# Tracked underwater dredging robot

**Who needs it, and why**
- Our crews clear sediment from tanks and culverts that can't be drained. They now send divers.
- We build and repair our own field equipment, so crews must be able to service it with hand tools.

**Volume and cost**
- 60 a year
- Parts and labour under EUR 35,000 each, without shore unit and umbilical

**Size and handling**
- In transport position, within 1,600 mm long, 900 mm wide and 800 mm high
- 350 kg without the umbilical
- Craned on a three-leg sling with 1/2 in shackles

**Work**
- Fresh or storm water to 10 m deep, floors sloping to 20 degrees
- At least 12 m/min when moving, and a steady 3 m/min when dredging
- 2,200 N of push at the working edge
- A strip at least 500 mm wide cleared in one pass
- Working edge adjustable from 15 mm below the tracks to 100 mm above the floor, with 15 kg of sludge on it
- At least 2.5 kN of breaking force on packed sediment
- Slurry of density 1.2 delivered at up to 100 m3/h, and to heads of up to 30 m
- Solids up to 15 mm pass; larger ones must not reach the pump
- A live picture for the operator, in the dark

**What it connects to**
- Shore oil: 30 L/min at 16 MPa and 65 L/min at 14 MPa, each with a return, and one drain line
- ISO 16028 quick couplings: size 12.5 for the first circuit, 19 for the second, 10 for the drain
- 24 V behind a 10 A breaker, RS-485 and video in one cable
- Jet water at 1 MPa
- 3 in (DN 80) cam and groove discharge hose

**Service**
- Hosed down after each job
- The pump's wearing parts, and whatever guards its inlet, come off without cutting or welding

---

**1. Loads that size the machine**

Slurry of density 1.2 standing 30 m high presses with 3.5 bar; I take 3.6. Ten metres of water put 1 bar on every flat wall of a dry body. My weight estimate is 396 kg, so a 20 degree slope asks 396 x 9.81 x sin 20 = 1.33 kN. With the 2.2 kN push, the tracks must deliver 3.53 kN.

**2. Pump and valves travel with the robot**

A pump on shore can lift slurry above the water's surface only by air pressure, less than 9 m at this density before losses. So the pump sits at the hood and pushes.

With the valves ashore, two tracks, lift, agitator and pump would need eleven oil lines. With the valves aboard, five are enough. The price is a dry body for valves and electronics.

**3. Tracks outside the hood**

The body is 424 mm wide. Two 130 mm tracks within a 600 mm hood's width would leave 340 mm, so the tracks stand outside, 646 mm apart. They press on the floor with 3,885 N / (2 x 792 x 130 mm) = 19 kPa. The drawback is a strip beside a wall that the hood can't reach: about 95 mm on the left, and 115 on the right, where a jet hose stands out furthest.

- Each 200 cc orbital motor gives 270 N m at 10 MPa. At the sprocket's 91.7 mm pitch radius that is 2.9 kN a track, against 1.8 kN needed.
- Two 32008 taper roller bearings carry the track's pull, so the motor's shaft carries only torque.
- A die spring compressed by 32 mm holds each idler with 32 x 187 = 5,980 N. Reversing at 10 MPa asks 2 x 2,945 = 5,890 N; above that the idler yields toward its stop. The margin is thin, but a stiffer setting would load the idler more when a stone passes.

**4. A head that rises level**

Hood, agitator and pump form one unit, so the suction path is a short rigid duct. A single hinge would be cheaper. But the pump motor's rear end stands about 460 mm above and 190 mm behind the lower pivots; a 10 degree swing would carry it some 80 mm back and 40 mm down, into the body's nose. Four equal arms, 270 mm between pins, keep the head level instead.

Two cylinders, 40 mm bore and 22 mm rod, lift by pulling. Each gives 877 mm2 x 16 MPa = 14 kN. Their shortest lever, at the lowest position, is 51 mm, so they give 1.4 kN m. Head and sludge, an estimated 158 kg on 270 mm arms, ask 0.42 kN m before arms and hoses are added.

**5. Breaking sediment without breaking the screen**

A slow motor on the agitator shaft's end would reach 466 mm from the centre line, 78 mm beyond the tracks, where it would meet tank walls. I put an upright motor and a 10:1 worm gearbox in the middle, driving a half shaft each way.

The motor is 25 cc. At 50 cc the same speed would take 34 L/min, more than the whole valve circuit has. At 12 MPa the 25 cc motor gives 25 x 12 / 6.28 = 48 N m. Through 10:1, with 37 % allowed for losses, that is 300 N m at the paddles, or 2.9 kN at 105 mm. The half shafts end in self-aligning bearings whose housings are tightened only after the shaft has found its line, because a welded hood won't hold two bores in line.

A stone nipped at the 340 N m stall presses on the screen with 3.2 kN. Between two rows of holes 6 mm is left. Without its neighbours' help such a strip, 6 x 7.94 mm over 82 mm and held at both ends, sees 3,240 x 82 / 8 / 63 = 527 MPa. That is more than twice mild steel's yield, so the three panels are 450 HB plate.

**6. A pump that passes what the screen passes**

The screen's holes are round and 15 mm across, and the volute's cutwater clears the impeller by about 16 mm. Slots of that width would open 213 cm2, but would pass flat stones up to 82 mm wide. The 72 holes open 72 x 1.77 = 127 cm2, nearly twice the duct, so 100 m3/h enters at 2.2 m/s.

A 28 cc piston motor turns the 200 mm impeller at 2,200 r/min. The pump shaft has its own two angular contact bearings and two mechanical seals with oil between them. A gear coupling takes up misalignment between motor and pump.

Volute and impeller are cast 42CrMo4, hardened against the sand; wear plate and cover are 450 HB plate.

**7. Keeping 1 bar out**

The body is a welded steel box. The lid is 4.76 mm S355 over an opening of 356 x 380 mm, which gives about 0.34 x 0.1 x 356² / 4.76² = 190 MPa. A 5 mm cord, squeezed by a quarter, seals inside the ring of 16 screws. Lid and floor limit the depth; at 30 m both would yield.

**8. Hoses across the lift**

The pump motor's DN 19 hoses need a bend radius of 120 mm, so they lie in a bight over the belly plate that the rising head takes up. The motor's run-down loop is too tight for any pressure hose. Nothing moves between its ends, so it is bent steel tube.

**9. Making 60 a year**

The cost aim rules out dies and large machined frames.

- **Chassis, hood, body:** laser-cut plate, folded where that saves a weld, and sawn hollow section, in S235 and S355. Seats are reamed or tapped after welding.
- **Lid flange:** faced and grooved before welding, because the finished body is awkward to mill; its ears hold it flat while it is welded.
- **Sprockets, idlers, pump housing:** sand-cast ductile iron, turned at the fits.
- **Volute and impeller:** sand-cast steel, machined soft, hardened, then ground at the fits.
- **Shafts, axles, pins:** turned bar.
- **Bought:** rubber tracks, oil motors, gearbox, cylinders, valves, couplings, seals, bearings, lamp camera.

**10. Assembly and service**

1. Weld chassis, body and hood; ream, tap and paint.
2. Fit hubs, sprockets, motors and rollers. Draw each recoil spring up on its own stud, slide it in with its idler's carrier, fit the idler, then lay and tension the tracks.
3. Fill the body with unions, manifold and tray, and bolt it to the deck.
4. Fit lip, half shafts, gearbox, end bearings and screen panels to the hood.
5. Build the pump on the hood's shelf.
6. Pin head and cylinders; add nozzle bar and lamp; close the lid; add side pipes and outer hoses, and test.

The outer screen panels lift out over the half shafts and the middle one follows, with the drive in place.

A lip welded in would have to be cut out when worn. Six M8 screws, turned from above, hold it under a strap that is welded across the hood's floor. Its rear edge bears on the floor's, which keeps the push off the screws. Their threads are in the lip, so a new lip brings new threads.

**11. Check against the brief**

- **Size:** met. 1,425 mm long, about 800 wide over the right jet hose, 717 high.
- **Mass:** missed. Estimated 396 kg against 350; thick plate and the head's pump cost the difference. The manifold is aluminium, which bears the 16 MPa and weighs 4.4 kg; steel would weigh 12.8. Frame, deck and hood must be recalculated for thinner plate; theirs weighs only about 70 kg, so the wheels must be lightened too, though a lighter robot grips less. If 46 kg can't be found, may the buyer's crane and sling carry the rest?
- **Sling:** three lugs with 18 mm holes take the shackles' pins. Whether the frame plates and the body's rear wall bear the lugs' pull has to be worked out, and then proved by a test lift.
- **10 m depth:** to be tested under pressure.
- **Slope and push:** the motors suffice. Grip is to be tested: the push alone needs friction of 0.57 in air and more under water. Water carries about 110 kg, so at 350 kg only 2.35 kN would rest on the tracks, and the push would need 2.2 / 2.35 = 0.94 on the level. Full push up a 20 degree slope needs 0.97 even in air and at 396 kg. I don't expect to reach either. Slopes must therefore be dredged downhill, where full push at 350 kg needs (2.2 - 0.81) / 2.21 = 0.63 under water; can crews always start at the top? And on level floors, which comes first for the buyer, 350 kg or full push?
- **Speed:** met when moving: 26 r/min x 0.576 m = 15 m/min. At 3 m/min the track motors turn at only 5 r/min, which is slow for orbital motors, so a steady crawl is to be tested.
- **Strip:** to be tested. The lip is 585 mm wide, but each paddle cuts only a narrow band; packed sediment beside it is left to the lip.
- **Edge height with 15 kg:** met, from 20 mm below to 117 mm above the floor.
- **Breaking force:** met while the paddles turn, 2.9 kN against 2.5. From a standstill motor and gearbox lose more than 37 %; up to 45 % still leaves 2.5 kN, so the starting torque has to be measured.
- **100 m3/h and 30 m:** each to be tested. Both at once are out of reach: that is 9.8 kW of flow from 12.7 kW at the shaft, a 77 % efficiency that this impeller won't have.
- **Solids:** met, by round 15 mm holes, which stop flat stones too. A slim one can still pass end on, as through any sieve. The holes open less than slots would, so clogging has to be tested.
- **Picture:** the lamp camera gives it in clear water; to be tested in stirred-up silt.
- **Oil:** met when dredging. With everything at top speed the valves ask 17 + 10.4 + 2.3 = 29.7 L/min before leakage, so travel may slow a little. The pump motor displaces 62.
- **Electricity:** met. Four solenoids at 1.25 A and 0.8 A for the rest make 5.8 A at most, behind the 10 A breaker.
- **Connections:** met, by quick couplings of the three sizes, a cable socket, a jet water union and a DN 80 adaptor.
- **Hosing down:** paint, drains and seals serve it; their life is to be tested.
- **Hand-tool service:** met for pump, screen and lip. Missed for the duct, which is welded in and must be cut out when worn. It must be bolted on instead, which adds a little weight. How its upper flange finds room among the pump's eight nuts and screws under the shelf, and how both flanges seal on a welded hood that is never quite square, has to be worked out.
- **Cost:** not costed; parts and labour must be priced against the EUR 35,000 before release. Laser-cut weldments, simple sand castings and stock drives serve it.

**12. A welded duct and 46 kg too many**

The model that follows still has the welded duct, the thick plate and the heavy wheels. The duct holds up its release. So does the weight, until it is down to 350 kg and the buyer accepts the push that is left, or accepts more weight.

design.py (build123d, millimetres) builds the pieces and their assembly, and ends with product, the parts list, where each made piece names the folder of its shop programs. Part 1 of 5:

FILE: design.py
"""Tracked hydraulic dredging robot. x is the robot's left, the hood lies toward -y, z is up."""

import math
from functools import cache

from build123d import *


# ---------------------------------------------------------------- stock and standards
THIN, SHEET, PLATE, HEAVY, THICK, STOUT, SLAB = 3.04, 4.76, 6.35, 7.94, 9.53, 12.7, 15.88
THIN_BEND, SHEET_BEND, PLATE_BEND, LID_BEND = 4, 5, 8, 9  # inside radii
EDGE_BREAK = 0.3  # on those cut edges of long pieces that a hand meets; short pieces are tumbled
G14, G12, G34 = 13.16, 20.96, 26.44  # ISO 228 oil ports
FACE_THREAD = 36.51  # ISO 8434-3 face seal for a 25 tube: 1 7/16-12 UN
PITCH = {3: 0.5, 4: 0.7, 5: 0.8, 6: 1, 8: 1.25, 10: 1.5, 12: 1.5, 16: 2, 20: 1.5, 24: 1.5, 35: 1.5, 36: 2, 40: 1.5, G14: 1.337, G12: 1.814, G34: 1.814, FACE_THREAD: 2.117}
TAP_DRILL = {3: 2.5, 4: 3.3, 5: 4.2, 6: 5, 8: 6.8, 10: 8.5, 12: 10.5, 16: 14, 20: 18.5, G14: 11.8, G12: 19}
CLEAR = {3: 3.4, 4: 4.5, 5: 5.5, 6: 6.6, 8: 9, 10: 11, 16: 16.5}
KEYWAY = {25: (8, 15.8), 32: (10, 19.3)}  # DIN 6885: width, and the hub's groove from the axis
KEY_ROOM = 0.3  # over a key, in the hub's groove
KEY_PLAY = 0.07  # DIN 6885 sliding fit: the middle of D10, for hubs that are slid over a bought shaft's key
SLIDING_KEYWAY = {bore: (wide + KEY_PLAY, reach) for bore, (wide, reach) in KEYWAY.items()}
MOTOR_SHAFT, MOTOR_SHAFT_LONG, MOTOR_GRIP = 25, 50, 32
ORBIT_PILOT, ORBIT_PCD, ORBIT_FLANGE = 82.55, 106.4, 14  # SAE A pilot of the orbital motors
ORBIT_PORTS, ORBIT_PORT_PAD = ((-12, 44), (12, 76)), 52  # 40 apart: room for the spot faces of ISO 1179 and a ring spanner
PISTON_PILOT, PISTON_PCD, PISTON_FLANGE = 100, 125, 20  # ISO 3019-2 flange of the pump motor
SEAT_FIT = 0.02  # on the diameter: bearing seats N7 and m5, sliding journals g6; half of it gives k5
RING_GROOVE, RING_ROOM, END_COVER = 2.65, 1.5, 7  # width and depth of a 2 mm O-ring's groove; width of a rubber end cover
LEAD_IN, LEAD_ANGLE = 2.2, 20  # ISO 3601-2: the cone at the mouth of a bore that an O-ring is pushed into
LEAD_FLARE = LEAD_IN * math.tan(math.radians(LEAD_ANGLE))
SEAL_WASHER = {6: 1.3, 8: 1.6, G14: 2, G12: 2.5, G34: 2.5}  # thickness of bonded seals
PORT_SEAL = {G14: (13.7, 20.6), G12: (21.5, 28.6), G34: (27, 34.9)}  # their bore and outside
PORT_STUD, SPOT_FACE, SPOT_DEEP = {G14: 12, G12: 14, G34: 16}, {G14: 25, G12: 34}, 1  # ISO 1179: length of a stud, and the port's spot face
RIGHT, LEFT = SIDES = (-1, 1)

# ---------------------------------------------------------------- tracks
TRACK_X, TRACK_WIDE = 323, 130
TRACK_PITCH, TRACK_LINKS, TEETH = 72, 30, 8
WHEEL_R, CARCASS, TREAD = 86, 12, 8
HORN_IN, HORN_OUT, HORN_HIGH = 11, 22, 15
AXLE_Z = WHEEL_R + CARCASS + TREAD
WHEELBASE = (TRACK_LINKS - TEETH) * TRACK_PITCH / 2
SPROCKET_Y = 426
IDLER_Y = SPROCKET_Y - WHEELBASE
ROLLER_R, ROLLER_PITCH = 36, 112
ROLLER_Z = CARCASS + TREAD + ROLLER_R
ROLLER_YS = [-182 + k * ROLLER_PITCH for k in range(5)]
FRAME_X = 252  # outer face of the frame plates: wheels and axles are measured from it
FRAME_IN = FRAME_X - HEAVY
WHEEL_MID = TRACK_X - FRAME_X
WHEEL_IN, WHEEL_OUT, ROLLER_RIM = WHEEL_MID - 50, WHEEL_MID + 50, 3
WHEEL_BEARING = (20, 42, 12)  # 6004
WHEEL_SEAL = (25, 42, 8)  # one at each end of a wheel, which is packed full of grease
IDLER_BEARING, IDLER_SEAL = (25, 47, 12), (30, 47, 8)  # 6005 and its seal, on the thick root of an idler's axle
WHEEL_FLOAT = 0.6  # one of a wheel's four bearing rings stands off its shoulder, so that the end bolt can't load the balls
SEAL_LAND, WASHER_SPIGOT = WHEEL_SEAL[2] + 1, 2
WHEEL_SEATS, WHEEL_SEAT_R = (WHEEL_IN + SEAL_LAND, WHEEL_OUT - SEAL_LAND - WHEEL_BEARING[2]), (WHEEL_BEARING[1] - SEAT_FIT) / 2
AXLE_THREAD, IDLER_SHOULDER = 27, SLAB - THICK
HUB_BEARING, HUB_SEATS = (40, 68, 19), (2, 47)  # 32008
HUB_NUT, HUB_SPACER_D, HUB_TAIL = (56, 12), 46, -13  # the lock nut across and high, and the shaft's end under it
CASSETTE = (48, 68, 14)  # the seal of the sprockets' hubs and of the agitator's ends
HUB_D, HUB_BACK, HUB_NOSE, HUB_FACE, HUB_PCD, HUB_COVER = 84, -26, 82, 98, 74, 35
HUB_REBATE, HUB_LEAD_IN = 3.1, 1.3  # depth of the O-ring's rebate, and of the cone at its mouth
SPROCKET_WEB, SPROCKET_WIDE, TOOTH_TIP, DRUM_R = 10, 14, 95, 68
BEAM_WIDE, BEAM_HIGH, BEAM_WALL, BEAM_Z, BEAM_FRONT, BEAM_REAR = 100, 60, 4, 142, -231, 240
BEAM_X = FRAME_X + BEAM_WIDE / 2
SLIDER_WIDE, SLIDER_HIGH, SLIDER_FRONT, SLIDER_REAR = 90, 50, -258, 9
# The recoil spring is a die spring, ISO 10243, good for 25 % of its length. It gives 5980 N as fitted and 7940 N on its stop, at 21 %; reversing at rated torque puts 5890 N on the idler
SPRING_ROD, SPRING_D, SPRING_FREE, SPRING_RATE, SPRING_FITTED = 25, 50, 203, 187, 171
SPRING_NECK, SPRING_STUD = (16, 20), 12  # the seat's neck, across and long, and its draw stud, whose nut holds the preload off the track
SPRING_THREAD = SPRING_FREE - SPRING_FITTED + 20  # washer and nut are fully on while the spring is still free
RECOIL = SPRING_NECK[1] - THICK
SPRING_Y = SLIDER_REAR + THICK
BOSS_D, BOSS_LONG, BOSS_THREAD = 20, 28, 14
SKIRT_X = FRAME_X + BEAM_WIDE + BOSS_LONG
SKIRT_BOLTS = [(222, 154), (128, 138), (-73, 138), (-214, 154)]

# ---------------------------------------------------------------- chassis and body
RAIL, RAIL_WALL, RAIL_REAR = 40, 3, 575
RAIL_X = FRAME_X + RAIL / 2
DECK_Z, DECK_FRONT, TAIL_Y = 245, 110, 595
CROSS_Y, REAR_CROSS, BELLY_LONG = 0, (524, 142), 190
TAIL_EAR = (632, 250)
TAIL_Z, TAIL_PUMP_XS, TAIL_DRAIN_X, SOCKET_HOLE, LEAD_HOLE, SOCKET_TAIL = 200, (25, 90), -45, (-215, 195), (-229, 505), 42
BAY_LUG, TAIL_LUG_Z, LUG_REACH = (-100, 312), 480, 42  # a three-leg sling: two legs just ahead of the centre of mass, one behind the body
BRACKET_X, BRACKET_Y, BRACKET_HIGH, BRACKET_SCREW = 218, 200, 60, (20, 32)
BODY_HALF, BODY_FRONT, LID_Z, LID_FRONT, LID_LIP = 212, 125, 545, 142, 30
BODY_IN, FLOOR_Z = BODY_HALF - PLATE, DECK_Z + PLATE
GASKET, GASKET_SET = 2, 1.7
CORD, CORD_GROOVE, CORD_LAND = 5, (6.35, 3.75), 2.5  # the lid's round seal, the width and depth of its groove
FLANGE, FLANGE_HALF, LID_THREAD = 15, BODY_HALF - 4, 9.6  # it stands back for its weld and the bend of the lid
RIM_Z = LID_Z - SHEET
FLANGE_FRONT = LID_FRONT - 8  # the nose is butt-welded flush to this edge, and the bead stays clear of the lid
WALL_Z = RIM_Z - FLANGE
HATCH, HATCH_CORNER = (178, 180, 560), 8  # half width, front and rear of the opening under the lid
FLANGE_EARS, EAR_R, EAR_SINK = [(s * 169, y) for s in SIDES for y in (210, 425)], 16, (17, 5)  # inside the seal, for the screws that hold it on the mill, and flat while it is welded
LID_SCREWS = [(s * 195, 162 + 83 * k) for s in SIDES for k in range(6)] + [(s * 88, y) for s in SIDES for y in (162, 577)]
BODY_BOLTS = [(s * 180, y) for s in SIDES for y in (165, 555)]
NOSE_BROW, NOSE_TIP, NOSE_CHIN = 112, 38, 425
NOSE_LIP_Z = RIM_Z - (NOSE_BROW - NOSE_TIP)
SLOPE = Plane((0, NOSE_TIP, NOSE_LIP_Z), x_dir=(1, 0, 0), z_dir=(0, -1, 1))
SLOPE_UNION, SLOPE_GLAND, SLOPE_TEST_PORT = (90, 60), (-165, 52), (170, 30)
FLOOR_UNIONS = [(-80, 218), (-125, 218), (125, 232), (172, 232)]
FRONT_UNIONS = [(-172, 302), (-172, 360), (85, 328)]
REAR_UNIONS, VENT_AT = [(s * 182, 300) for s in SIDES], (120, 440)
CHEEK_ROOT, CHEEK_KNEE, CHEEK_TIP, CHEEK_X = 165, -10, -108, 301
CHEEK_SCREWS = [(-34, 374), (-96, 358)]
BOX_Y, BOX_Z, BOX_LONG, BOX_DEEP, BOX_HIGH, BOX_LID = 468, 304, 170, 104, 146, 12
BOX_SCREWS = [(BOX_Y + s * 60, BOX_Z + 110) for s in SIDES]
LEAD_Y, LEAD_Z = 268, 372
BILGE_SCREW, FRAME_SCREW = (182, 268), (-25, 292)  # the first lets water out of the body; the second blanks a hole for a hose clip
LAMP_X, LAMP_Z, LAMP_BACK, LAMP_LONG, LAMP_D, BEZEL_D = -222, 468, 33, 64, 88, 106
PIPE_X, PIPE_Z, PIPE_D, PIPE_WALL, PIPE_FRONT, PIPE_REAR = 245, 530, 22, 2.5, 125, 605
CLAMP_Y, CLAMP_WIDE, CLAMP_DROP, CLAMP_OUT = 340, 32, 32, 17
PAD_BAR, PAD_LONG, PAD_PITCH, PAD_THREAD = 20, 36, 16, 12  # blind pads behind the walls
CLAMP_PAD, LAMP_PAD = (CLAMP_Y, PIPE_Z - CLAMP_DROP), (86, LAMP_Z - 6)
CLAMP_SCREWS, LAMP_WALL_SCREWS = ([(y + s * PAD_PITCH / 2, z) for s in SIDES] for y, z in (CLAMP_PAD, LAMP_PAD))
LAMP_SCREWS = [(-242, LAMP_Z + s * 10) for s in SIDES]

# ---------------------------------------------------------------- valves and electrics
MANIFOLD_Y, MANIFOLD = 375, (80, 260, 85)
MANIFOLD_Z = FLOOR_Z + MANIFOLD[2]
STATIONS = [(-95, RIGHT), (-40, LEFT), (15, RIGHT), (70, LEFT)]  # lift, agitator, right and left track; the side that their ports face
VALVE_SCREWS = [(-21.5, -15.5), (19, -16.25), (19, 16.25), (-21.5, 15.5)]  # ISO 4401-03
VALVE_PORT, VALVE_AB, VALVE_PT = 7, 8.75, 10.4  # ISO 4401-03
PORT_DEPTHS, GALLERY_X, GALLERY_DEPTH, GALLERY_D, FEED_YS = (14, 46), 15, 66, 11.8, (70, 15)
PORT_X, GALLERY_Y = (size / 2 - SPOT_DEEP for size in MANIFOLD[:2])  # the spot faces on its sides and ends
MANIFOLD_BOLTS = [(0, -68), (0, 43)]
SANDWICH, VALVE_HIGH, PLUG_X, PLUG_TOP = 40, 42, 56, 72
TRAY_Y, TRAY_Z, TRAY = 505, 480, (352, 104)
TRAY_SCREWS = [(s * 168, t * 38) for s in SIDES for t in SIDES]
BOARD, BOARD_X, STANDOFF = (150, 80, 1.6), -20, 10
BOARD_SCREWS = [(s * 70, t * 35) for s in SIDES for t in SIDES] + [(10, -8), (0, 35)]
OUTPUT_XS = [-56 + 14 * k for k in range(9)]  # the lamp, then eight solenoids
INPUT_XS = {"supply": -52, "bus": -24, "leak": 52}
SENDER_PLUG_Y, CAMERA_PLUG_Y = -14, -8
SENDER_X, SENDER_SCREWS = 110, [(0, -38), (0, 38)]
PROBE_AT = (0, 560)

# ---------------------------------------------------------------- head: u runs to the rear and v up along its lean, from the agitator's axis
LEAN, AGITATOR_Y, AGITATOR_Z = 20, -578, 131
HEAD = Pos(0, AGITATOR_Y, AGITATOR_Z) * Rot(-LEAN, 0, 0)
HOOD_HALF, ROOF, ROOF_FRONT, ROOF_REAR = 300, 148, -76, 72
HOOD_IN, CEILING = HOOD_HALF - PLATE, ROOF - PLATE
SOLE_Z, LIP_Y, SEAM_Y, LIP_BEVEL, LIP_LAND = 5, -745, -650, 35, 3
LIP_LAP, LIP_BOLT_XS = 25, [-250 + 100 * k for k in range(6)]  # the strap over the seam laps the lip and the floor by so much each
SUMP_HALF, SUMP_BACK, SUMP_EAVE = 215, 156, 70  # the suction box behind the hood
SUMP_IN = SUMP_HALF - PLATE
PEDESTAL_HALF, PEDESTAL_TOP, PEDESTAL_TOE, PEDESTAL_BROW = 95, 252, -40, -12
HANGER_IN = PEDESTAL_HALF - PLATE
HANGER_BOLTS, HANGER_SHIM = [(-5, 90), (45, 90)], 2
GEARBOX_HALF = HANGER_IN - HANGER_SHIM
WORM_U, WORM_SEAT, WORM_TOP, WORM_RATIO = 80, 103, 138, 10
OUTPUT_D, SHAFT_IN, OUTPUT_END, SHAFT_D, SHAFT_HOLLOW, SHAFT_GRIP = 32, 97, 142, 60, 41, 50
SHAFT_END, JOURNAL_PLUG, JOURNAL_DEEP, JOURNAL_PRESS = HOOD_HALF - 8, CASSETTE[0], 28, 0.06
JOURNAL_HOLLOW, JOURNAL_WEB, PULLER_THREAD = 32, 8, 12
JAW_HUB, JAW_D = 48, 65  # the agitator's coupling
END_BEARING, END_SEAT, END_LONG, END_D, END_PCD, END_CAP = (40, 80, 18), 12, 32, 108, 94, 4  # 1208, self-aligning
END_FLANGE, END_SPIGOT = (125, 8), (74, 5.5)  # each across and long; the spigot stops short of the wrap guard in the thinnest plate
END_SEAL_TOP = CASSETTE[2] - END_SPIGOT[1]  # the seal's shoulder
END_NIPPLE = (END_D / 2 - 1, (END_SEAL_TOP + END_SEAT) / 2)  # radius and height of the grease nipple's seat
GREASE_GUN, PURGE_HOLE = 16, 2.5  # the spot face round the nipple, and its passage
JOURNAL_LAND = HOOD_HALF + END_SEAT - SHAFT_END
END_GROOVE, END_FLOAT = (11.1, 2.5), 10  # the ring in which the cap's screws sit; their holes in the hood
GUARD_GROOVE, JACK_THREAD = (18, 2), 5  # the ring in which their nuts sit; the holes by which the cap is jacked off
PADDLE_X, PADDLE_R, PADDLE_HALF, PADDLE_SKEW, PADDLE_ANGLE = 135, 105, 36, 15, 215  # radius kept 26 clear of the floor
TINE_D, TINE_BEND, TOOTH_AT = 10, 18, (76, 13)
DUCT_D, DUCT_WALL, DUCT_RISE, EYE_D = 101.6, 4, 40, 90
PUMP_U = 320
DUCT_V = CEILING - (PUMP_U - SUMP_BACK) * math.tan(math.radians(DUCT_RISE))
SCREEN, SCREEN_HOLE, SCREEN_ROWS, SCREEN_PITCH = (134, 108), 15, (6, 4), 21  # three panels: 127 cm2 open, 1.8 times the duct
SCREEN_XS, SCREEN_SCREWS = [k * (SCREEN[0] + 1) for k in (0, *SIDES)], [(s * 60, s * 47) for s in SIDES]
SCREEN_FRAME, SCREEN_WINDOW = (128, 22), (392, 82)  # the channel high and deep, and its opening wide and high
BAR_U, BAR_V, BAR_D, BAR_WALL, BAR_HALF = -27, 277, 30, 4, 240
NOZZLE_XS, NOZZLE_DIP, NOZZLE_HOLE, NOZZLE_SEAT = (-105, 185), 45, 14, 40
BLOCK_X, BLOCK_WIDE, BLOCK_HALF, BLOCK_SCREWS = 143, 42, 27, [(27, -11), (27, 11)]
BLOCK_V, BLOCK_FRONT, BLOCK_REAR, BLOCK_HEEL, BLOCK_THREAD, SLIT = BAR_V - BLOCK_HALF, -22, 50, 6, 15, 2

# ---------------------------------------------------------------- pump, measured up its axis from the hood's shelf
PUMP = HEAD * Pos(0, PUMP_U, ROOF)
SPIRAL_R, SPIRAL_STEP, CUTWATER, THROAT_R = 119, 13, -30, 38  # the cutwater clears the shroud by 16, more than the screen lets in
STUB_AT, STUB_D, STUB_BORE, STUB_TOP = (168, -170), 91.5, 76, 146  # 3 in cam and groove adaptor, EN 14420-7 DN 80
STUB_WAIST, STUB_COVE, STUB_COVE_AT = 81.5, 11.1, 22.7
FLANGE_REACH, THROAT_WAY, END_BOLT_SPREAD = 13, -75, 35  # flange and cover run on past the stub, so that a socket clears its weld at both bolts there
VOLUTE_HIGH, VOLUTE_WALL, VOLUTE_RIM, VOLUTE_FLANGE, VOLUTE_PAD, DRAFT = 70, 8, 23, 16, 12, 1.5
COVER_Z = VOLUTE_HIGH + GASKET_SET
PUMP_FOOT = COVER_Z + STOUT
WEAR_BOLTS, VOLUTE_BOLTS = ([(s * x, t * y) for s in SIDES for t in SIDES] for x, y in ((76, 26), (62, 54)))
IMPELLER_R, VANES, VANE_Z, HUB_Z, SHROUD_Z, IMPELLER_TOP, BACK_VANE_Z = 100, 5, 22.5, 28, 51, 59, 70
IMPELLER_BORE, IMPELLER_WASHER = 25, 6
SHIM = 1  # the pack that sets the vanes 1 above the wear plate
PUMP_BEARING, PUMP_SEAT, PUMP_SHAFT_TOP = (35, 80, 21), 132, 218  # two 7307 back to back in oil: their load centres lie 70 apart, and L10 is over 19000 h
PUMP_CLIP, PUMP_NUT = PUMP_SEAT + 2 * PUMP_BEARING[2], 11
SEAL_SHAFT, SEAL_D, SEAL_GRIP, SEAL_SEAT, SEAL_LONG, SEAL_FACES = 30, 45, 0.08, 7, 20, (80, 118)
SEAL_RING = 2.5  # the washer and circlip under it set the upper seal's working length
SEAL_CLIP = SEAL_FACES[1] - SEAL_LONG - SEAL_RING
FOOT_PCD, FOOT_D, FOOT_THICK, FOOT_SEAT, FOOT_SEAT_R = 136, 160, 14, 13, 57
SEAL_PLATE_D, SEAL_PLATE_TOP = 100, PUMP_FOOT + 8
PUMP_NECK, ADAPTER, ADAPTER_SQUARE = 254, 16, 116
PUMP_SPIGOT, SPIGOT_LEAD_IN = 6, 1.5  # length of the spigot that centres the adapter, and of the cone at its end
PUMP_TOP = PUMP_NECK + ADAPTER
PUMP_COUPLING_Z = PUMP_CLIP + PUMP_NUT + 1
GEAR_HUB, GEAR_SLEEVE, GEAR_COLLAR, GEAR_SCREW = (50, 30), (76, 48), 10, 10  # the pump's coupling: hub and sleeve across and long, the sleeve's inner collar, the set screw from the hub's back
GEAR_TEETH, GEAR_MODULE, GEAR_BACKLASH, GEAR_CROWN = 40, 1.5, 0.3, (16, 26)  # the last: where the teeth begin and end on a hub
PUMP_BARREL, PUMP_BAR = 49, 3.6  # 30 m of slurry
OIL_PLUG_ZS = (112, PUMP_COUPLING_Z + GEAR_SCREW)  # plugs of the seals' and the bearings' oil; a key reaches the lower hub's set screw through the second hole
BENT = Pos(0, 0, 77) * Rot(-40, 0, 0)  # the pump motor's cylinder block


def on_head(u, v):
    """(y, z) of a point of the head."""
    p = (HEAD * Pos(0, u, v)).position
    return p.Y, p.Z


def in_head(y, z):
    """(u, v) on the head of a point of the side view."""
    p = (HEAD.inverse() * Pos(0, y, z)).position
    return p.Y, p.Z


def level(u, z):
    """The point of the head at u that lies z above the floor."""
    return u, (z - AGITATOR_Z + u * math.sin(math.radians(LEAN))) / math.cos(math.radians(LEAN))


def polar(r, angle, centre=(0, 0)):
    return centre[0] + r * math.cos(math.radians(angle)), centre[1] + r * math.sin(math.radians(angle))


def circle_of(pcd, count, first=45):
    return [polar(pcd / 2, first + 360 * k / count) for k in range(count)]


# ---------------------------------------------------------------- lift: two pairs of equal arms keep the head level
LIFT_RANGE = (-5, 25)
ARM_LONG, ARM_RISE, ARM_WIDE, ARM_EAR, ARM_WEB, ARM_BEND, WEB_ENDS = 270, 2, 54, 18, 25, 7, (6, 36)
KNUCKLE_TAIL, BUSH_D, BUSH_LONG = 26, 25, 43
PIN_D, PIN_PLAY, PIN_PRESS, PIN_HEX, PIN_HEAD, PIN_NECK, PIN_GRIP, PIN_THREAD = 20, 0.1, 0.03, 27, 9, 4.2, 54.5, 27
GREASE_HOLE, GREASE_AT, NIPPLE_THREAD = 3, 27, 8
UPPER_PIN, LOWER_PIN = (80, ROOF + KNUCKLE_TAIL), (SUMP_BACK + KNUCKLE_TAIL, 15)  # the cylinders reach their stroke's end well before the volute meets a lower arm
LOWER_X = 174  # the pins' grease nipples pass inside the idlers' axles, however far the tracks are taken up
UPPER_PIVOT, LOWER_PIVOT = (polar(ARM_LONG, -ARM_RISE, on_head(*pin)) for pin in (UPPER_PIN, LOWER_PIN))
RAIL_Z, RAIL_FRONT = UPPER_PIVOT[1], UPPER_PIVOT[0] + KNUCKLE_TAIL
RAM_BASE, RAM_EYE, LUG_R, LUG_GAP, COLLAR = (-70, 406), (-17, 190), 22, 32, 9.5
BARREL_D, BARREL_END, BORE, ROD_D, PISTON = 50, 320, 40, 22, (200, 235)
RAM_PORTS, RAM_PAD = (80, 257), 36
GUARD_SEAT, GUARD_BOSS, GUARD_SCREWS = 32, 35, (120, 220)  # the guard lies on the port bosses' shoulders, and is screwed to two bosses beside the barrel
BANJO_SEAT = RAM_PAD + SEAL_WASHER[G14]


def ram_length(lift):
    """Between the cylinder's pins, with the arms raised by this angle."""
    (y0, z0), (y1, z1) = (polar(ARM_LONG, 180 - ARM_RISE - a) for a in (0, lift))
    y, z = on_head(*RAM_EYE)
    return math.dist(RAM_BASE, (y + y1 - y0, z + z1 - z0))


RAM_LONG = ram_length(0)
RAM_OUT, RAM_IN = (ram_length(a) - RAM_LONG for a in LIFT_RANGE)
RAM_WAY = Vector(0, *on_head(*RAM_EYE)).sub(Vector(0, *RAM_BASE)).normalized()

# ---------------------------------------------------------------- hoses
SMALL_HOSE, HOSE, ARCH_HOSE, JET_HOSE, BIG_HOSE = 13, 17, 21, 26, 28
HOSE_TYPES = {ARCH_HOSE: {"hose": "SAE 100 R17 DN 12, 21 MPa", "least_bend_radius": 90}, BIG_HOSE: {"hose": "SAE 100 R17 DN 19, 21 MPa", "least_bend_radius": 120}}
FERRULE, ARCH_FERRULE, BIG_FERRULE, END_REACH, UNION_REACH, GUARD_WALL = 21, 26, 33, 48, 38, 1.6
BIG_SWIVELS, LOOP_SWIVEL = (-25, -45), -10  # how far the pressure and return ends and the loop's elbow are turned on their ports
LOOP_D, LOOP_WALL, LOOP_BEND = 25, 3, 40  # no pressure hose bends as tightly as the run-down loop, so it is black steel tube with union nuts
LOOP_LEGS = (188, 82)  # from the faces of its stud and its elbow to the corners of its middle line
FACE_FLATS, FACE_NOSE, FACE_REACH, FACE_GRIP, FACE_NUT = 41, 17.5, 28, 14, 28  # ISO 8434-3: hexagons; a fitting's thread, and with its hexagon; the nut's thread and length
FACE_FLANGE, FACE_NECK, FACE_STOP, BRAZE_PLAY = (34, 6), (28.8, 15.5), 1.5, 0.15  # ISO 8434-3 braze sleeve, each across and long; the tube's end from its face
NIPPLE_D, COUPLER = {10: 19.7, 12.5: 24.5, 19: 30}, {12.5: (38, 68), 19: (48, 85)}  # ISO 16028 by size: a nipple across, a coupler across and long
CROSS_HOSE_Y, BAND_X = PIPE_REAR + 30, 160
ARCH = [(67, -223, 557), (88, -159, 664), (92, -56, 700), (92, 1, 683), (91, 57, 620)]
DRAIN_RUN = [(-8, -215, 478), (-45, -262, 410), (-86, -312, 345), (-124, -376, 312)]
DRAIN_TAPE, DRAIN_TIE = 5, 0.29  # turns that are taped over, and the share of its length at which a tie holds the tape


# ---------------------------------------------------------------- sketches and features
def contour(*corners, plane=Plane.XY, cut=fillet):
    """A face through (x, y) corners; a third number rounds that corner."""
    points = [c[:2] for c in corners]
    if sum(a[0] * b[1] - a[1] * b[0] for a, b in zip(points, points[1:] + points[:1])) < 0:
        points.reverse()
    with BuildSketch(plane) as sketch:
        Polygon(*points, align=None)
        for x, y, size in (c for c in corners if len(c) > 2):
            cut(sketch.vertices().sort_by_distance((x, y, 0))[0], size)
    return sketch.sketch


def section(*corners):
    """Half the section of a round piece through (radius, z) corners; a third number chamfers that corner."""
    return contour(*corners, plane=Plane.XZ, cut=chamfer)


def both_halves(*corners):
    """Corners of a symmetric outline, from those of its +x half."""
    return [*corners, *[(-c[0], *c[1:]) for c in reversed(corners)]]


def folded(points, thick, radius, plane=Plane.XY):
    """The section of a folded sheet whose metal lies to the left of the line through the points."""
    ways = [(Vector(b) - Vector(a)).normalized() for a, b in zip(points, points[1:])]
    near, far = [], []
    for point, a, b in zip(points, ways[:1] + ways, ways + ways[-1:]):
        other = Vector(point) + Vector(-a.Y - b.Y, a.X + b.X) * (thick / (1 + a.dot(b)))
        turn = a.cross(b).Z
        radii = [(), ()] if abs(turn) < 1e-9 else [(radius + thick,), (radius,)][:: 1 if turn > 0 else -1]
        near.append((*point, *radii[0]))
        far.append((other.X, other.Y, *radii[1]))
    return contour(*near, *far[::-1], plane=plane)


def bent_line(corners, radius):
    """Straights and arcs through corners in space."""
    edges, start = [], corners[0]
    for before, corner, after in zip(corners, corners[1:], corners[2:]):
        a, b = (corner - before).normalized(), (after - corner).normalized()
        lost = radius * math.tan(math.radians(a.get_angle(b) / 2))
        edges += [Edge.make_line(start, corner - a * lost), Edge.make_tangent_arc(corner - a * lost, a, corner + b * lost)]
        start = corner + b * lost
    return [*edges, Edge.make_line(start, corners[-1])]


def ear(first, centre, radius, last):
    """A lug with a round head: anticlockwise from the foot first, round the centre, to the foot last."""
    def touch(foot, hand):
        toward = math.degrees(math.atan2(foot[1] - centre[1], foot[0] - centre[0]))
        return toward + hand * math.degrees(math.acos(radius / math.dist(foot, centre)))
    start = touch(first, 1)
    sweep_angle = (touch(last, -1) - start) % 360
    with BuildSketch() as sketch:
        with BuildLine():
            head = CenterArc(centre, radius, start, sweep_angle)
            Polyline(head @ 1, last, first, head @ 0)
        make_face()
    return sketch.sketch


def discs(points, d, plane=Plane.XY):
    with BuildSketch(plane) as sketch:
        with Locations(*points):
            Circle(d / 2)
    return sketch.sketch


def pad(wide, high, radius=0, at=(0, 0), plane=Plane.XY):
    with BuildSketch(plane) as sketch:
        with Locations(at):
            RectangleRounded(wide, high, radius) if radius else Rectangle(wide, high)
    return sketch.sketch


def hexagon(flats, plane=Plane.XY, at=((0, 0),)):
    with BuildSketch(plane) as sketch:
        with Locations(*at):
            RegularPolygon(flats / 2, 6, major_radius=False)
    return sketch.sketch


def facing(origin, way, x_dir=None):
    """A plane whose z points that way."""
    return Plane(origin, z_dir=way) if x_dir is None else Plane(origin, x_dir=x_dir, z_dir=way)


def holes(points, d, plane=Plane.XY, depth=None):
    """Holes down from the plane, or right through both ways."""
    extrude(discs(points, d, plane), -depth if depth else 1000, both=not depth, mode=Mode.SUBTRACT)


def tapped(points, d, depth, plane=Plane.XY):
    """Blind tapped holes down from the plane; the drill goes three pitches deeper."""
    holes(points, d, plane, depth)
    holes(points, TAP_DRILL[d], plane, depth + round(3 * PITCH[d]))


def deburred(blank, thick):
    """The plate with the edges of its outline and cut-outs broken on both faces."""
    def through(edge):
        return abs(edge.length - thick) < 1e-3
    with BuildPart() as part:
        add(blank)
        cut_faces = part.faces().filter_by(lambda face: len(face.edges().filter_by(through)) > 1)
        chamfer([edge for edge in cut_faces.edges() if not through(edge)], EDGE_BREAK)
    return part.part


def keyway(bore, start, end, sizes=KEYWAY):
    wide, reach = sizes[bore]
    extrude(pad(reach, wide, at=(reach / 2, 0), plane=Plane.XY.offset(start)), end - start, mode=Mode.SUBTRACT)


def fitted_key(bore, start, end):
    """The key that a bought shaft comes with."""
    wide, reach = KEYWAY[bore]
    extrude(pad(reach - KEY_ROOM, wide - 0.04, at=((reach - KEY_ROOM) / 2, 0), plane=Plane.XY.offset(start)), end - start)


@cache
def ring(bore, outside, high):
    with BuildPart() as part:
        extrude(discs([(0, 0)], outside), high)
        holes([(0, 0)], bore)
    return part.part


def box_tube(wide, high, wall, long):
    """EN 10219 hollow section along z."""
    with BuildPart() as part:
        extrude(pad(wide, high, 2 * wall), long)
        extrude(pad(wide - 2 * wall, high - 2 * wall, wall), long, mode=Mode.SUBTRACT)
    return part.part


# ---------------------------------------------------------------- chassis; side plates are drawn in (y, z)
def frame_plate_blank():
    with BuildPart() as part:
        extrude(contour((-215, 28, 20), (480, 28, 40), (TAIL_Y, 150, 20), (TAIL_Y, RAIL_Z), (-135, RAIL_Z), (-135, 222, 10), (-215, 190, 20)), HEAVY)
        extrude(ear((25, RAIL_Z), RAM_BASE, LUG_R + 2, (-135, RAIL_Z)), HEAVY)
        extrude(ear((TAIL_Y, 185), TAIL_EAR, 34, (TAIL_Y - 45, RAIL_Z)), HEAVY)
        extrude(contour((TAIL_Y, 185), (TAIL_Y, RAIL_Z), (TAIL_Y - 45, RAIL_Z)), HEAVY)
        extrude(pad(300, 40, 15, at=(190, 203)), HEAVY, mode=Mode.SUBTRACT)  # lets mud out
        holes([(y, ROLLER_Z) for y in ROLLER_YS], CLEAR[16])
        holes([(SPROCKET_Y, AXLE_Z)], HUB_D + 0.4)
        holes([polar(ORBIT_PCD / 2, a, (SPROCKET_Y, AXLE_Z)) for a in range(0, 360, 90)], CLEAR[10])
        holes([(y, z - CROSS_TUBE[1] / 2 + CROSS_TUBE[2] + 6) for y, z in ((CROSS_Y, LOWER_PIVOT[1]), REAR_CROSS)], 12)  # drains of the cross tubes
        holes([LOWER_PIVOT], 36)  # lets the lower arm's pin in
        holes([TAIL_EAR], 36.5)  # jet water union on the right; on the left the rope that takes the umbilical's pull and recovers the robot
        holes([RAM_BASE], PIN_D)
        holes([FRAME_SCREW], 6)
    return part.part


def make_frame_plate():
    return deburred(frame_plate_blank(), HEAVY)


def make_deck():
    with BuildPart() as part:
        extrude(pad(2 * FRAME_IN, TAIL_Y - DECK_FRONT, at=(0, (TAIL_Y + DECK_FRONT) / 2)), SHEET)
        extrude(pad(396, 330, 30, at=(0, 360)), SHEET, mode=Mode.SUBTRACT)
        holes(BODY_BOLTS, CLEAR[8])
        holes([LEAD_HOLE], 20)  # a gland grips the supply lead
    return part.part


def tail_plate_blank():  # the umbilical's lines end here
    with BuildPart() as part:
        extrude(contour(*both_halves((FRAME_IN, 160), (FRAME_IN, DECK_Z - SHEET))), SHEET)
        holes([(x, TAIL_Z) for x in TAIL_PUMP_XS], 36.5)
        holes([(TAIL_DRAIN_X, TAIL_Z)], 24.5)
        holes([SOCKET_HOLE], 20.5)
    return part.part


def make_tail_plate():
    return deburred(tail_plate_blank(), SHEET)


def belly_plate_blank():  # shields the hoses under the deck
    with BuildPart() as part:
        extrude(pad(2 * FRAME_IN, BELLY_LONG, at=(0, BELLY_LONG / 2)), THIN)
        holes([(s * 200, BELLY_LONG - 40) for s in SIDES], 25)  # drains
    return part.part


def make_belly_plate():
    return deburred(belly_plate_blank(), THIN)


CROSS_TUBE = (40, 60, 3, 2 * FRAME_IN)
RAIL_TUBE = (RAIL, RAIL, RAIL_WALL, RAIL_REAR - RAIL_FRONT)
STUB_TUBE = (RAIL, RAIL, RAIL_WALL, CROSS_Y - CROSS_TUBE[0] / 2 - LOWER_PIVOT[0] - KNUCKLE_TAIL)
BEAM_TUBE = (BEAM_WIDE, BEAM_HIGH, BEAM_WALL, BEAM_REAR - BEAM_FRONT)
SLIDER_TUBE = (SLIDER_WIDE, SLIDER_HIGH, 3, SLIDER_REAR - SLIDER_FRONT)


def make_cross_tube():
    return box_tube(*CROSS_TUBE)


def make_rail():
    with BuildPart() as part:
        add(box_tube(*RAIL_TUBE))
        chamfer(part.edges().group_by(Axis.Z)[-1], EDGE_BREAK)  # the open rear end
    return part.part


def make_link_stub():
    with BuildPart() as part:
        add(box_tube(*STUB_TUBE))
        holes([(0, 0)], 10, facing((0, RAIL / 2, STUB_TUBE[3] / 2), (0, 1, 0)), RAIL_WALL + 1)  # drain
    return part.part


def make_track_beam():
    with BuildPart() as part:
        add(box_tube(*BEAM_TUBE))
        for y in (SPRING_Y + 30, BEAM_REAR - 20):  # drains, through which a hose flushes slider and spring
            holes([(0, 0)], 20, facing((0, BEAM_HIGH / 2, y - BEAM_FRONT), (0, 1, 0)), BEAM_WALL + 1)
    return part.part


def make_beam_cap():
    with BuildPart() as part:
        extrude(pad(BEAM_WIDE - 4, BEAM_HIGH - 4, 6), SLAB)
        holes([(0, 0)], 16)
    return part.part


def make_knuckle():
    with BuildPart() as part:
        extrude(pad(KNUCKLE_TAIL, RAIL, at=(-KNUCKLE_TAIL / 2, 0)), RAIL / 2, both=True)
        extrude(discs([(0, 0)], RAIL), RAIL / 2, both=True)
        holes([(0, 0)], BUSH_D)
        chamfer(part.edges().filter_by(GeomType.CIRCLE).filter_by(lambda e: e.radius < RAIL / 2 - 1), 0.5)
    return part.part


def make_blind_boss():
    with BuildPart() as part:
        revolve(section((0, -BOSS_LONG), (BOSS_D / 2, -BOSS_LONG, 0.5), (BOSS_D / 2, 0, 0.5), (0, 0)), Axis.Z)
        tapped([(0, 0)], 8, BOSS_THREAD)
    return part.part


def make_ram_lug():
    with BuildPart() as part:
        extrude(ear((-10, RAIL_Z), RAM_BASE, LUG_R + 2, (-130, RAIL_Z)), PLATE)
        holes([RAM_BASE], PIN_D)
    return part.part


def make_lifting_lug():  # for a 1/2 in shackle
    with BuildPart() as part:
        extrude(ear((32, 0), (0, LUG_REACH), 20, (-32, 0)), HEAVY / 2, both=True)
        holes([(0, LUG_REACH)], 18)
    return part.part


def make_body_bracket():  # its screw sets the body square on the deck
    with BuildPart() as part:
        extrude(contour((0, 0), (46, 0), (30, BRACKET_HIGH - 12, 8), (0, BRACKET_HIGH)), HEAVY)
        holes([BRACKET_SCREW], 8)
    return part.part


def make_bracket_gusset():
    with BuildPart() as part:
        extrude(contour((0, 0), (24, 0), (8, BRACKET_HIGH, 3), (0, BRACKET_HIGH)), PLATE / 2, both=True)
    return part.part


# ---------------------------------------------------------------- running gear; round pieces stand on the frame plate's outer face
def side_plate_blank():
    with BuildPart() as part:
        extrude(contour((-281, 114, 4), (262, 114, 50), (300, 165, 30), (300, 188, 12), (-281, 188, 4)), SHEET)
        holes(SKIRT_BOLTS, CLEAR[8])
    return part.part


def make_side_plate():
    return deburred(side_plate_blank(), SHEET)


def stub_axle(shoulder, *root):
    """root: the corners from the end of the seal's land to the shoulder of the last journal."""
    journal, end = (WHEEL_BEARING[0] - SEAT_FIT) / 2, WHEEL_SEATS[1] + WHEEL_BEARING[2] - WASHER_SPIGOT - 0.5
    with BuildPart() as part:
        revolve(section((0, -AXLE_THREAD), (8, -AXLE_THREAD, 1.5), (8, -6), (6.5, -6), (6.5, -2), (8, -2), (8, shoulder), (19, shoulder, 0.5), (19, WHEEL_IN - 4, 2),
                        (root[0][0], WHEEL_IN - 4), *root, (journal, root[-1][1]), (journal, end, 1), (0, end)), Axis.Z)
        tapped([(0, 0)], 8, 18, Plane.XY.offset(end))
    return part.part


def make_axle():
    return stub_axle(0, (WHEEL_SEAL[0] / 2, WHEEL_SEATS[0], 0.5))


def make_idler_axle():  # the outer bearing is clamped against its step, and the inner one slides on it
    journal, start = (IDLER_BEARING[0] - SEAT_FIT) / 2, WHEEL_SEATS[0] - WHEEL_FLOAT
    return stub_axle(IDLER_SHOULDER, (IDLER_SEAL[0] / 2, start, 0.5), (journal, start), (journal, WHEEL_SEATS[1], 0.5))


def wheel_bore(bearing, outer):
    """Corners of a wheel's two seats, from the outer one's shoulder, at this height, inward to the seat of this bearing."""
    seat, inner, relief = (bearing[1] - SEAT_FIT) / 2, WHEEL_SEATS[0] + bearing[2], WHEEL_SEATS[1] - 1
    step = bearing[1] / 2 - 3
    return [(WHEEL_SEAT_R, outer), (18, outer), (18, relief), (14, relief), (14, inner + 1), (step, inner + 1), (step, inner), (seat, inner), (seat, WHEEL_IN + 0.5), (seat + 0.5, WHEEL_IN)]


def make_roller():  # its outer bearing is pressed in by both rings, until it meets the spacer
    groove, root = HORN_OUT + 2, ROLLER_R - HORN_HIGH - 2
    with BuildPart() as part:
        revolve(section((ROLLER_R, WHEEL_IN, 1.5), (ROLLER_R, WHEEL_MID - groove), (root, WHEEL_MID - groove), (root, WHEEL_MID + groove), (ROLLER_R, WHEEL_MID + groove),
                        (ROLLER_R, WHEEL_OUT + ROLLER_RIM, 1.5), (31, WHEEL_OUT + ROLLER_RIM), (28, WHEEL_OUT), (WHEEL_SEAT_R, WHEEL_OUT, 0.5),
                        *wheel_bore(WHEEL_BEARING, WHEEL_SEATS[1] - WHEEL_FLOAT)), Axis.Z)
    return part.part


def idler_outside(stock=0):
    """Corners of the idler's cast hub, web, drum and rim."""
    half = [(30, WHEEL_OUT - WHEEL_MID + stock), (32, 5, 4), (DRUM_R - 10, 5, 4), (DRUM_R - 8, 42, 2), (DRUM_R - 1, 42, 2), (DRUM_R, 9, 3), (WHEEL_R + stock, 8)]
    return [(r, WHEEL_MID - z, *c) for r, z, *c in half] + [(r, WHEEL_MID + z, *c) for r, z, *c in reversed(half)]


def make_idler():
    with BuildPart() as part:
        revolve(contour(*idler_outside(), (0, WHEEL_OUT), (0, WHEEL_IN), plane=Plane.XZ), Axis.Z)
        revolve(section((0, WHEEL_IN), (0, WHEEL_OUT), (WHEEL_SEAT_R + 0.5, WHEEL_OUT), (WHEEL_SEAT_R, WHEEL_OUT - 0.5),
                        *wheel_bore(IDLER_BEARING, WHEEL_SEATS[1])), Axis.Z, mode=Mode.SUBTRACT)
    return part.part

def make_bearing_spacer():
    return ring(WHEEL_BEARING[0] + 1, 25, WHEEL_SEATS[1] - WHEEL_SEATS[0] - WHEEL_BEARING[2])


def make_axle_washer():  # clamps the bearings, and carries the outer seal; its spigot centres it in the outer bearing's bore
    hole, spigot, land = CLEAR[8] / 2, (WHEEL_BEARING[0] - SEAT_FIT) / 2, WHEEL_SEAL[0] / 2
    with BuildPart() as part:
        revolve(section((hole, -WASHER_SPIGOT), (spigot, -WASHER_SPIGOT, 0.3), (spigot, 0), (land, 0, 0.5), (land, SEAL_LAND, 0.5), (hole, SEAL_LAND)), Axis.Z)
    return part.part


def make_slider():
    return box_tube(*SLIDER_TUBE)


def make_slider_cap():
    with BuildPart() as part:
        extrude(pad(SLIDER_WIDE - 3, SLIDER_HIGH - 3, 5), THICK)
        holes([(0, 0)], SPRING_NECK[0] + 1)
    return part.part


def make_slider_plate():
    with BuildPart() as part:
        extrude(pad(2 * (BEAM_X - FRAME_X + THICK), 64, 3), SLAB)
        holes([(0, 0)], 30)  # lets the spring's nut and its socket in, and water out
    return part.part


def make_idler_arm():
    y = SLIDER_FRONT - SLAB
    with BuildPart() as part:
        extrude(ear((y, BEAM_Z + 29), (IDLER_Y, AXLE_Z), 28, (y, BEAM_Z - 44)), SLAB)
        holes([(IDLER_Y, AXLE_Z)], CLEAR[16])
    return part.part


def make_spring_seat():  # its stem guides the spring and stops the recoil; the nut on its stud draws the spring up until the washer meets the neck
    stud, neck, end = SPRING_STUD / 2, SPRING_NECK[0] / 2, -THICK - SPRING_THREAD
    with BuildPart() as part:
        revolve(section((0, end), (stud, end, 1), (stud, -THICK - 2.5), (stud - 1.1, -THICK - 2.5), (stud - 1.1, -THICK), (neck, -THICK), (neck, RECOIL), (SPRING_ROD / 2, RECOIL, 1),
                        (SPRING_ROD / 2, SPRING_FITTED), (24, SPRING_FITTED, 0.5), (24, SPRING_FITTED + 18, 1), (0, SPRING_FITTED + 18)), Axis.Z)
        holes([(0, 0)], CLEAR[16], Plane.XY.offset(SPRING_FITTED + 18), 8)
    return part.part


def make_recoil_spring():
    return ring(SPRING_ROD + 1, SPRING_D - 1, SPRING_FITTED)


def make_hub_housing():  # the O-ring on the motor's pilot slides greased through the cone at its mouth, whose edges are polished round
    seat, inner, outer, pilot = (HUB_BEARING[1] - SEAT_FIT) / 2, HUB_SEATS[0] + HUB_BEARING[2], HUB_SEATS[1], ORBIT_PILOT / 2 + 0.025
    rebate, flare = pilot + RING_ROOM, HUB_LEAD_IN * math.tan(math.radians(LEAD_ANGLE))
    with BuildPart() as part:
        revolve(section((rebate + flare, HUB_BACK), (65, HUB_BACK, 1), (65, -HEAVY, 1), (HUB_D / 2, -HEAVY), (HUB_D / 2, HUB_NOSE, 1), (seat, HUB_NOSE, 1), (seat, outer), (seat - 3, outer),
                        (seat - 3, inner), (seat, inner), (seat, HUB_BACK + 8, 1), (pilot, HUB_BACK + 8), (pilot, HUB_BACK + HUB_REBATE, 0.3), (rebate, HUB_BACK + HUB_REBATE),
                        (rebate, HUB_BACK + HUB_LEAD_IN)), Axis.Z)
        holes(circle_of(ORBIT_PCD, 8), 10)
    return part.part


def make_sprocket_shaft():  # a rubber cover shuts its bore
    crest, journal, land, shoulder, end = HUB_BEARING[0] / 2, (HUB_BEARING[0] + SEAT_FIT) / 2, CASSETTE[0] / 2, HUB_SEATS[1] + HUB_BEARING[2], HUB_FACE + 6
    with BuildPart() as part:
        revolve(section((MOTOR_SHAFT / 2, HUB_TAIL, 0.5), (crest, HUB_TAIL, 1), (crest, 2.5), (crest - 1.2, 2.5), (crest - 1.2, 5.65), (journal, 5.65), (journal, shoulder), (land, shoulder, 1), (land, HUB_FACE - 12),
                        (48, HUB_FACE - 12, 1), (48, HUB_FACE, 1), (24.98, HUB_FACE), (24.98, end, 1), (HUB_COVER / 2, end, 0.5), (HUB_COVER / 2, end - END_COVER), (16.75, end - END_COVER),
                        (16.75, MOTOR_GRIP), (MOTOR_SHAFT / 2, MOTOR_GRIP)), Axis.Z)
        keyway(MOTOR_SHAFT, HUB_TAIL, MOTOR_GRIP, SLIDING_KEYWAY)
        holes(circle_of(HUB_PCD, 6, 30), 10)
    return part.part


def make_hub_spacer():  # faced to suit its pair of bearings, so that they keep 0.03 of end play when the nut is torqued tight
    return ring(HUB_BEARING[0] + 1, HUB_SPACER_D, HUB_SEATS[1] - HUB_SEATS[0] - HUB_BEARING[2])


def sprocket_hollow(stock=0):
    """Corners of the cored hollow that takes the hub."""
    return [(57, WHEEL_MID - SPROCKET_WIDE / 2), (55, HUB_FACE - 4, 3), (50, HUB_FACE - stock), (0, HUB_FACE - stock)]


def sprocket_casting(stock=0):
    back, face = WHEEL_MID - SPROCKET_WIDE / 2, HUB_FACE + SPROCKET_WEB
    with BuildPart() as part:
        revolve(contour((0, back), (DRUM_R + 6, back), (DRUM_R + 6, back + SPROCKET_WIDE), (DRUM_R - 0.6, back + SPROCKET_WIDE, 3), (DRUM_R - 2, face - 2, 5), (53, face - 2),
                        (51 - stock, face + stock), (0, face + stock), plane=Plane.XZ), Axis.Z)
        with BuildSketch(Plane.XY.offset(back)):
            Circle(WHEEL_R)
            with PolarLocations(0, TEETH):
                add(contour(*[(y, x, *r) for x, y, *r in both_halves((13, WHEEL_R - 4), (7, TOOTH_TIP - 0.3, 3))]))
        extrude(amount=SPROCKET_WIDE, taper=DRAFT)
        revolve(contour((0, back), *sprocket_hollow(stock), plane=Plane.XZ), Axis.Z, mode=Mode.SUBTRACT)
    return part.part


def make_sprocket():
    with BuildPart() as part:
        add(sprocket_casting())
        holes([(0, 0)], 50)
        holes(circle_of(HUB_PCD, 6, 30), CLEAR[10])
    return part.part


def make_hub_cap():
    with BuildPart() as part:
        extrude(discs([(0, 0)], 98), THIN)
        holes(circle_of(HUB_PCD, 6, 30), CLEAR[10])
    return part.part


# ---------------------------------------------------------------- body
def wall(side):
    """The outer face of a side wall, with (y, z) as its coordinates."""
    return Plane.YZ.offset(side * BODY_HALF)


def tub_blank():
    outside = SHEET + SHEET_BEND
    with BuildPart() as part:
        extrude(folded([(-BODY_HALF, RIM_Z), (-BODY_HALF, DECK_Z), (BODY_HALF, DECK_Z), (BODY_HALF, RIM_Z)], PLATE, PLATE_BEND, Plane.XZ), -TAIL_Y)
        extrude(contour((BODY_FRONT - 5, DECK_Z), (TAIL_Y, DECK_Z), (TAIL_Y, WALL_Z), (FLANGE_FRONT, WALL_Z), (FLANGE_FRONT, RIM_Z), (NOSE_BROW, RIM_Z, outside), (NOSE_TIP, NOSE_LIP_Z, outside),
                        (NOSE_TIP, NOSE_CHIN), (BODY_FRONT - 5, NOSE_CHIN, SHEET_BEND), plane=Plane.YZ), BODY_HALF + 1, both=True, mode=Mode.INTERSECT)
        holes(BODY_BOLTS + [(x, MANIFOLD_Y + y) for x, y in MANIFOLD_BOLTS], CLEAR[8])
        holes(FLOOR_UNIONS, 24.5)
        holes(CLAMP_SCREWS, CLEAR[6], Plane.YZ)
        holes(BOX_SCREWS + LAMP_WALL_SCREWS, CLEAR[6], wall(RIGHT), -PLATE)
        holes([(LEAD_Y, LEAD_Z)], 20, wall(RIGHT), -PLATE)
        holes([BILGE_SCREW], 6, wall(RIGHT), -PLATE)
    return part.part


def make_tub():
    return deburred(tub_blank(), PLATE)


def make_screw_pad():  # seal-welded behind a wall, so that its screws open no way in
    with BuildPart() as part:
        extrude(pad(PAD_LONG, PAD_BAR), -PAD_BAR)
        tapped([(s * PAD_PITCH / 2, 0) for s in SIDES], 6, PAD_THREAD)
    return part.part


def make_rear_wall():
    with BuildPart() as part:
        extrude(contour(*both_halves((BODY_IN, FLOOR_Z, PLATE_BEND + 0.5), (BODY_IN, WALL_Z))), SHEET)
        holes([*REAR_UNIONS, VENT_AT], 24.5)
    return part.part


def make_nose():
    with BuildPart() as part:
        extrude(folded([(FLANGE_FRONT, RIM_Z), (NOSE_BROW, RIM_Z), (NOSE_TIP, NOSE_LIP_Z), (NOSE_TIP, NOSE_CHIN)], SHEET, SHEET_BEND, Plane.YZ), BODY_IN, both=True)
        holes([SLOPE_UNION], 24.5, SLOPE, SHEET)
        holes([SLOPE_GLAND], 12, SLOPE, SHEET)
        holes([SLOPE_TEST_PORT], G14, SLOPE, SHEET)
    return part.part


def make_front_wall():
    with BuildPart() as part:
        extrude(folded([(NOSE_TIP + SHEET, NOSE_CHIN), (BODY_FRONT, NOSE_CHIN), (BODY_FRONT, FLOOR_Z)], SHEET, SHEET_BEND, Plane.YZ), BODY_IN, both=True)
        extrude(contour(*both_halves((BODY_IN, FLOOR_Z, PLATE_BEND + 0.5), (BODY_IN, LID_Z)), plane=Plane.XZ), -TAIL_Y, mode=Mode.INTERSECT)
        holes(FRONT_UNIONS, 24.5, Plane.XZ)
    return part.part


def hatch(grow=0, z=0):
    half, front, rear = HATCH
    return pad(2 * (half + grow), rear - front + 2 * grow, HATCH_CORNER + grow, at=(0, (front + rear) / 2), plane=Plane.XY.offset(z))


def lid_flange_blank(thick):
    with BuildPart() as part:
        extrude(contour(*both_halves((FLANGE_HALF, FLANGE_FRONT), (FLANGE_HALF, TAIL_Y))), thick)
        extrude(hatch(), thick, mode=Mode.SUBTRACT)
        extrude(discs(FLANGE_EARS, 2 * EAR_R), thick)
        fillet(part.edges().filter_by(Axis.Z).filter_by(lambda e: any(abs(math.dist(point, tuple(e.center())[:2]) - EAR_R) < 0.01 for point in FLANGE_EARS) and abs(abs(e.center().X) - HATCH[0]) < 0.01), 3)
    return part.part


def make_lid_flange():  # faced and grooved by itself, and welded in while it is screwed to a flat frame; the screws' holes are blind, and lie outside the seal
    with BuildPart() as part:
        add(lid_flange_blank(FLANGE))
        with BuildSketch(Plane.XY.offset(FLANGE)):
            add(hatch(CORD_LAND + CORD_GROOVE[0]))
            add(hatch(CORD_LAND), mode=Mode.SUBTRACT)
        extrude(amount=-CORD_GROOVE[1], mode=Mode.SUBTRACT)
        holes(FLANGE_EARS, CLEAR[6])
        r, seat = EAR_SINK[0] / 2, FLANGE - EAR_SINK[1]
        for point in FLANGE_EARS:
            revolve(Pos(*point) * section((0, FLANGE), (r, FLANGE), (r, seat), (0, seat - r / math.tan(math.radians(59)))), Axis((*point, 0), (0, 0, 1)), mode=Mode.SUBTRACT)
        holes(LID_SCREWS, 8, Plane.XY.offset(FLANGE), LID_THREAD)
        holes(LID_SCREWS, TAP_DRILL[8], Plane.XY.offset(FLANGE), LID_THREAD + 2)
    return part.part


def make_lid_gasket():  # it hugs the groove's inner wall; the lid squeezes it by a quarter, and then lies on the flange
    path = hatch(CORD_LAND + CORD / 2).wire()
    with BuildPart() as part:
        sweep(discs([(0, 0)], CORD, facing(path @ 0, path % 0)), path)
    return part.part


def lid_blank():
    half = BODY_HALF + 5 + SHEET
    with BuildPart() as part:
        extrude(folded([(half, -LID_LIP), (half, 0), (-half, 0), (-half, -LID_LIP)], SHEET, LID_BEND, Plane.XZ.offset(-LID_FRONT)), LID_FRONT - TAIL_Y)
        holes(LID_SCREWS, CLEAR[8])
    return part.part


def make_lid():
    return deburred(lid_blank(), SHEET)
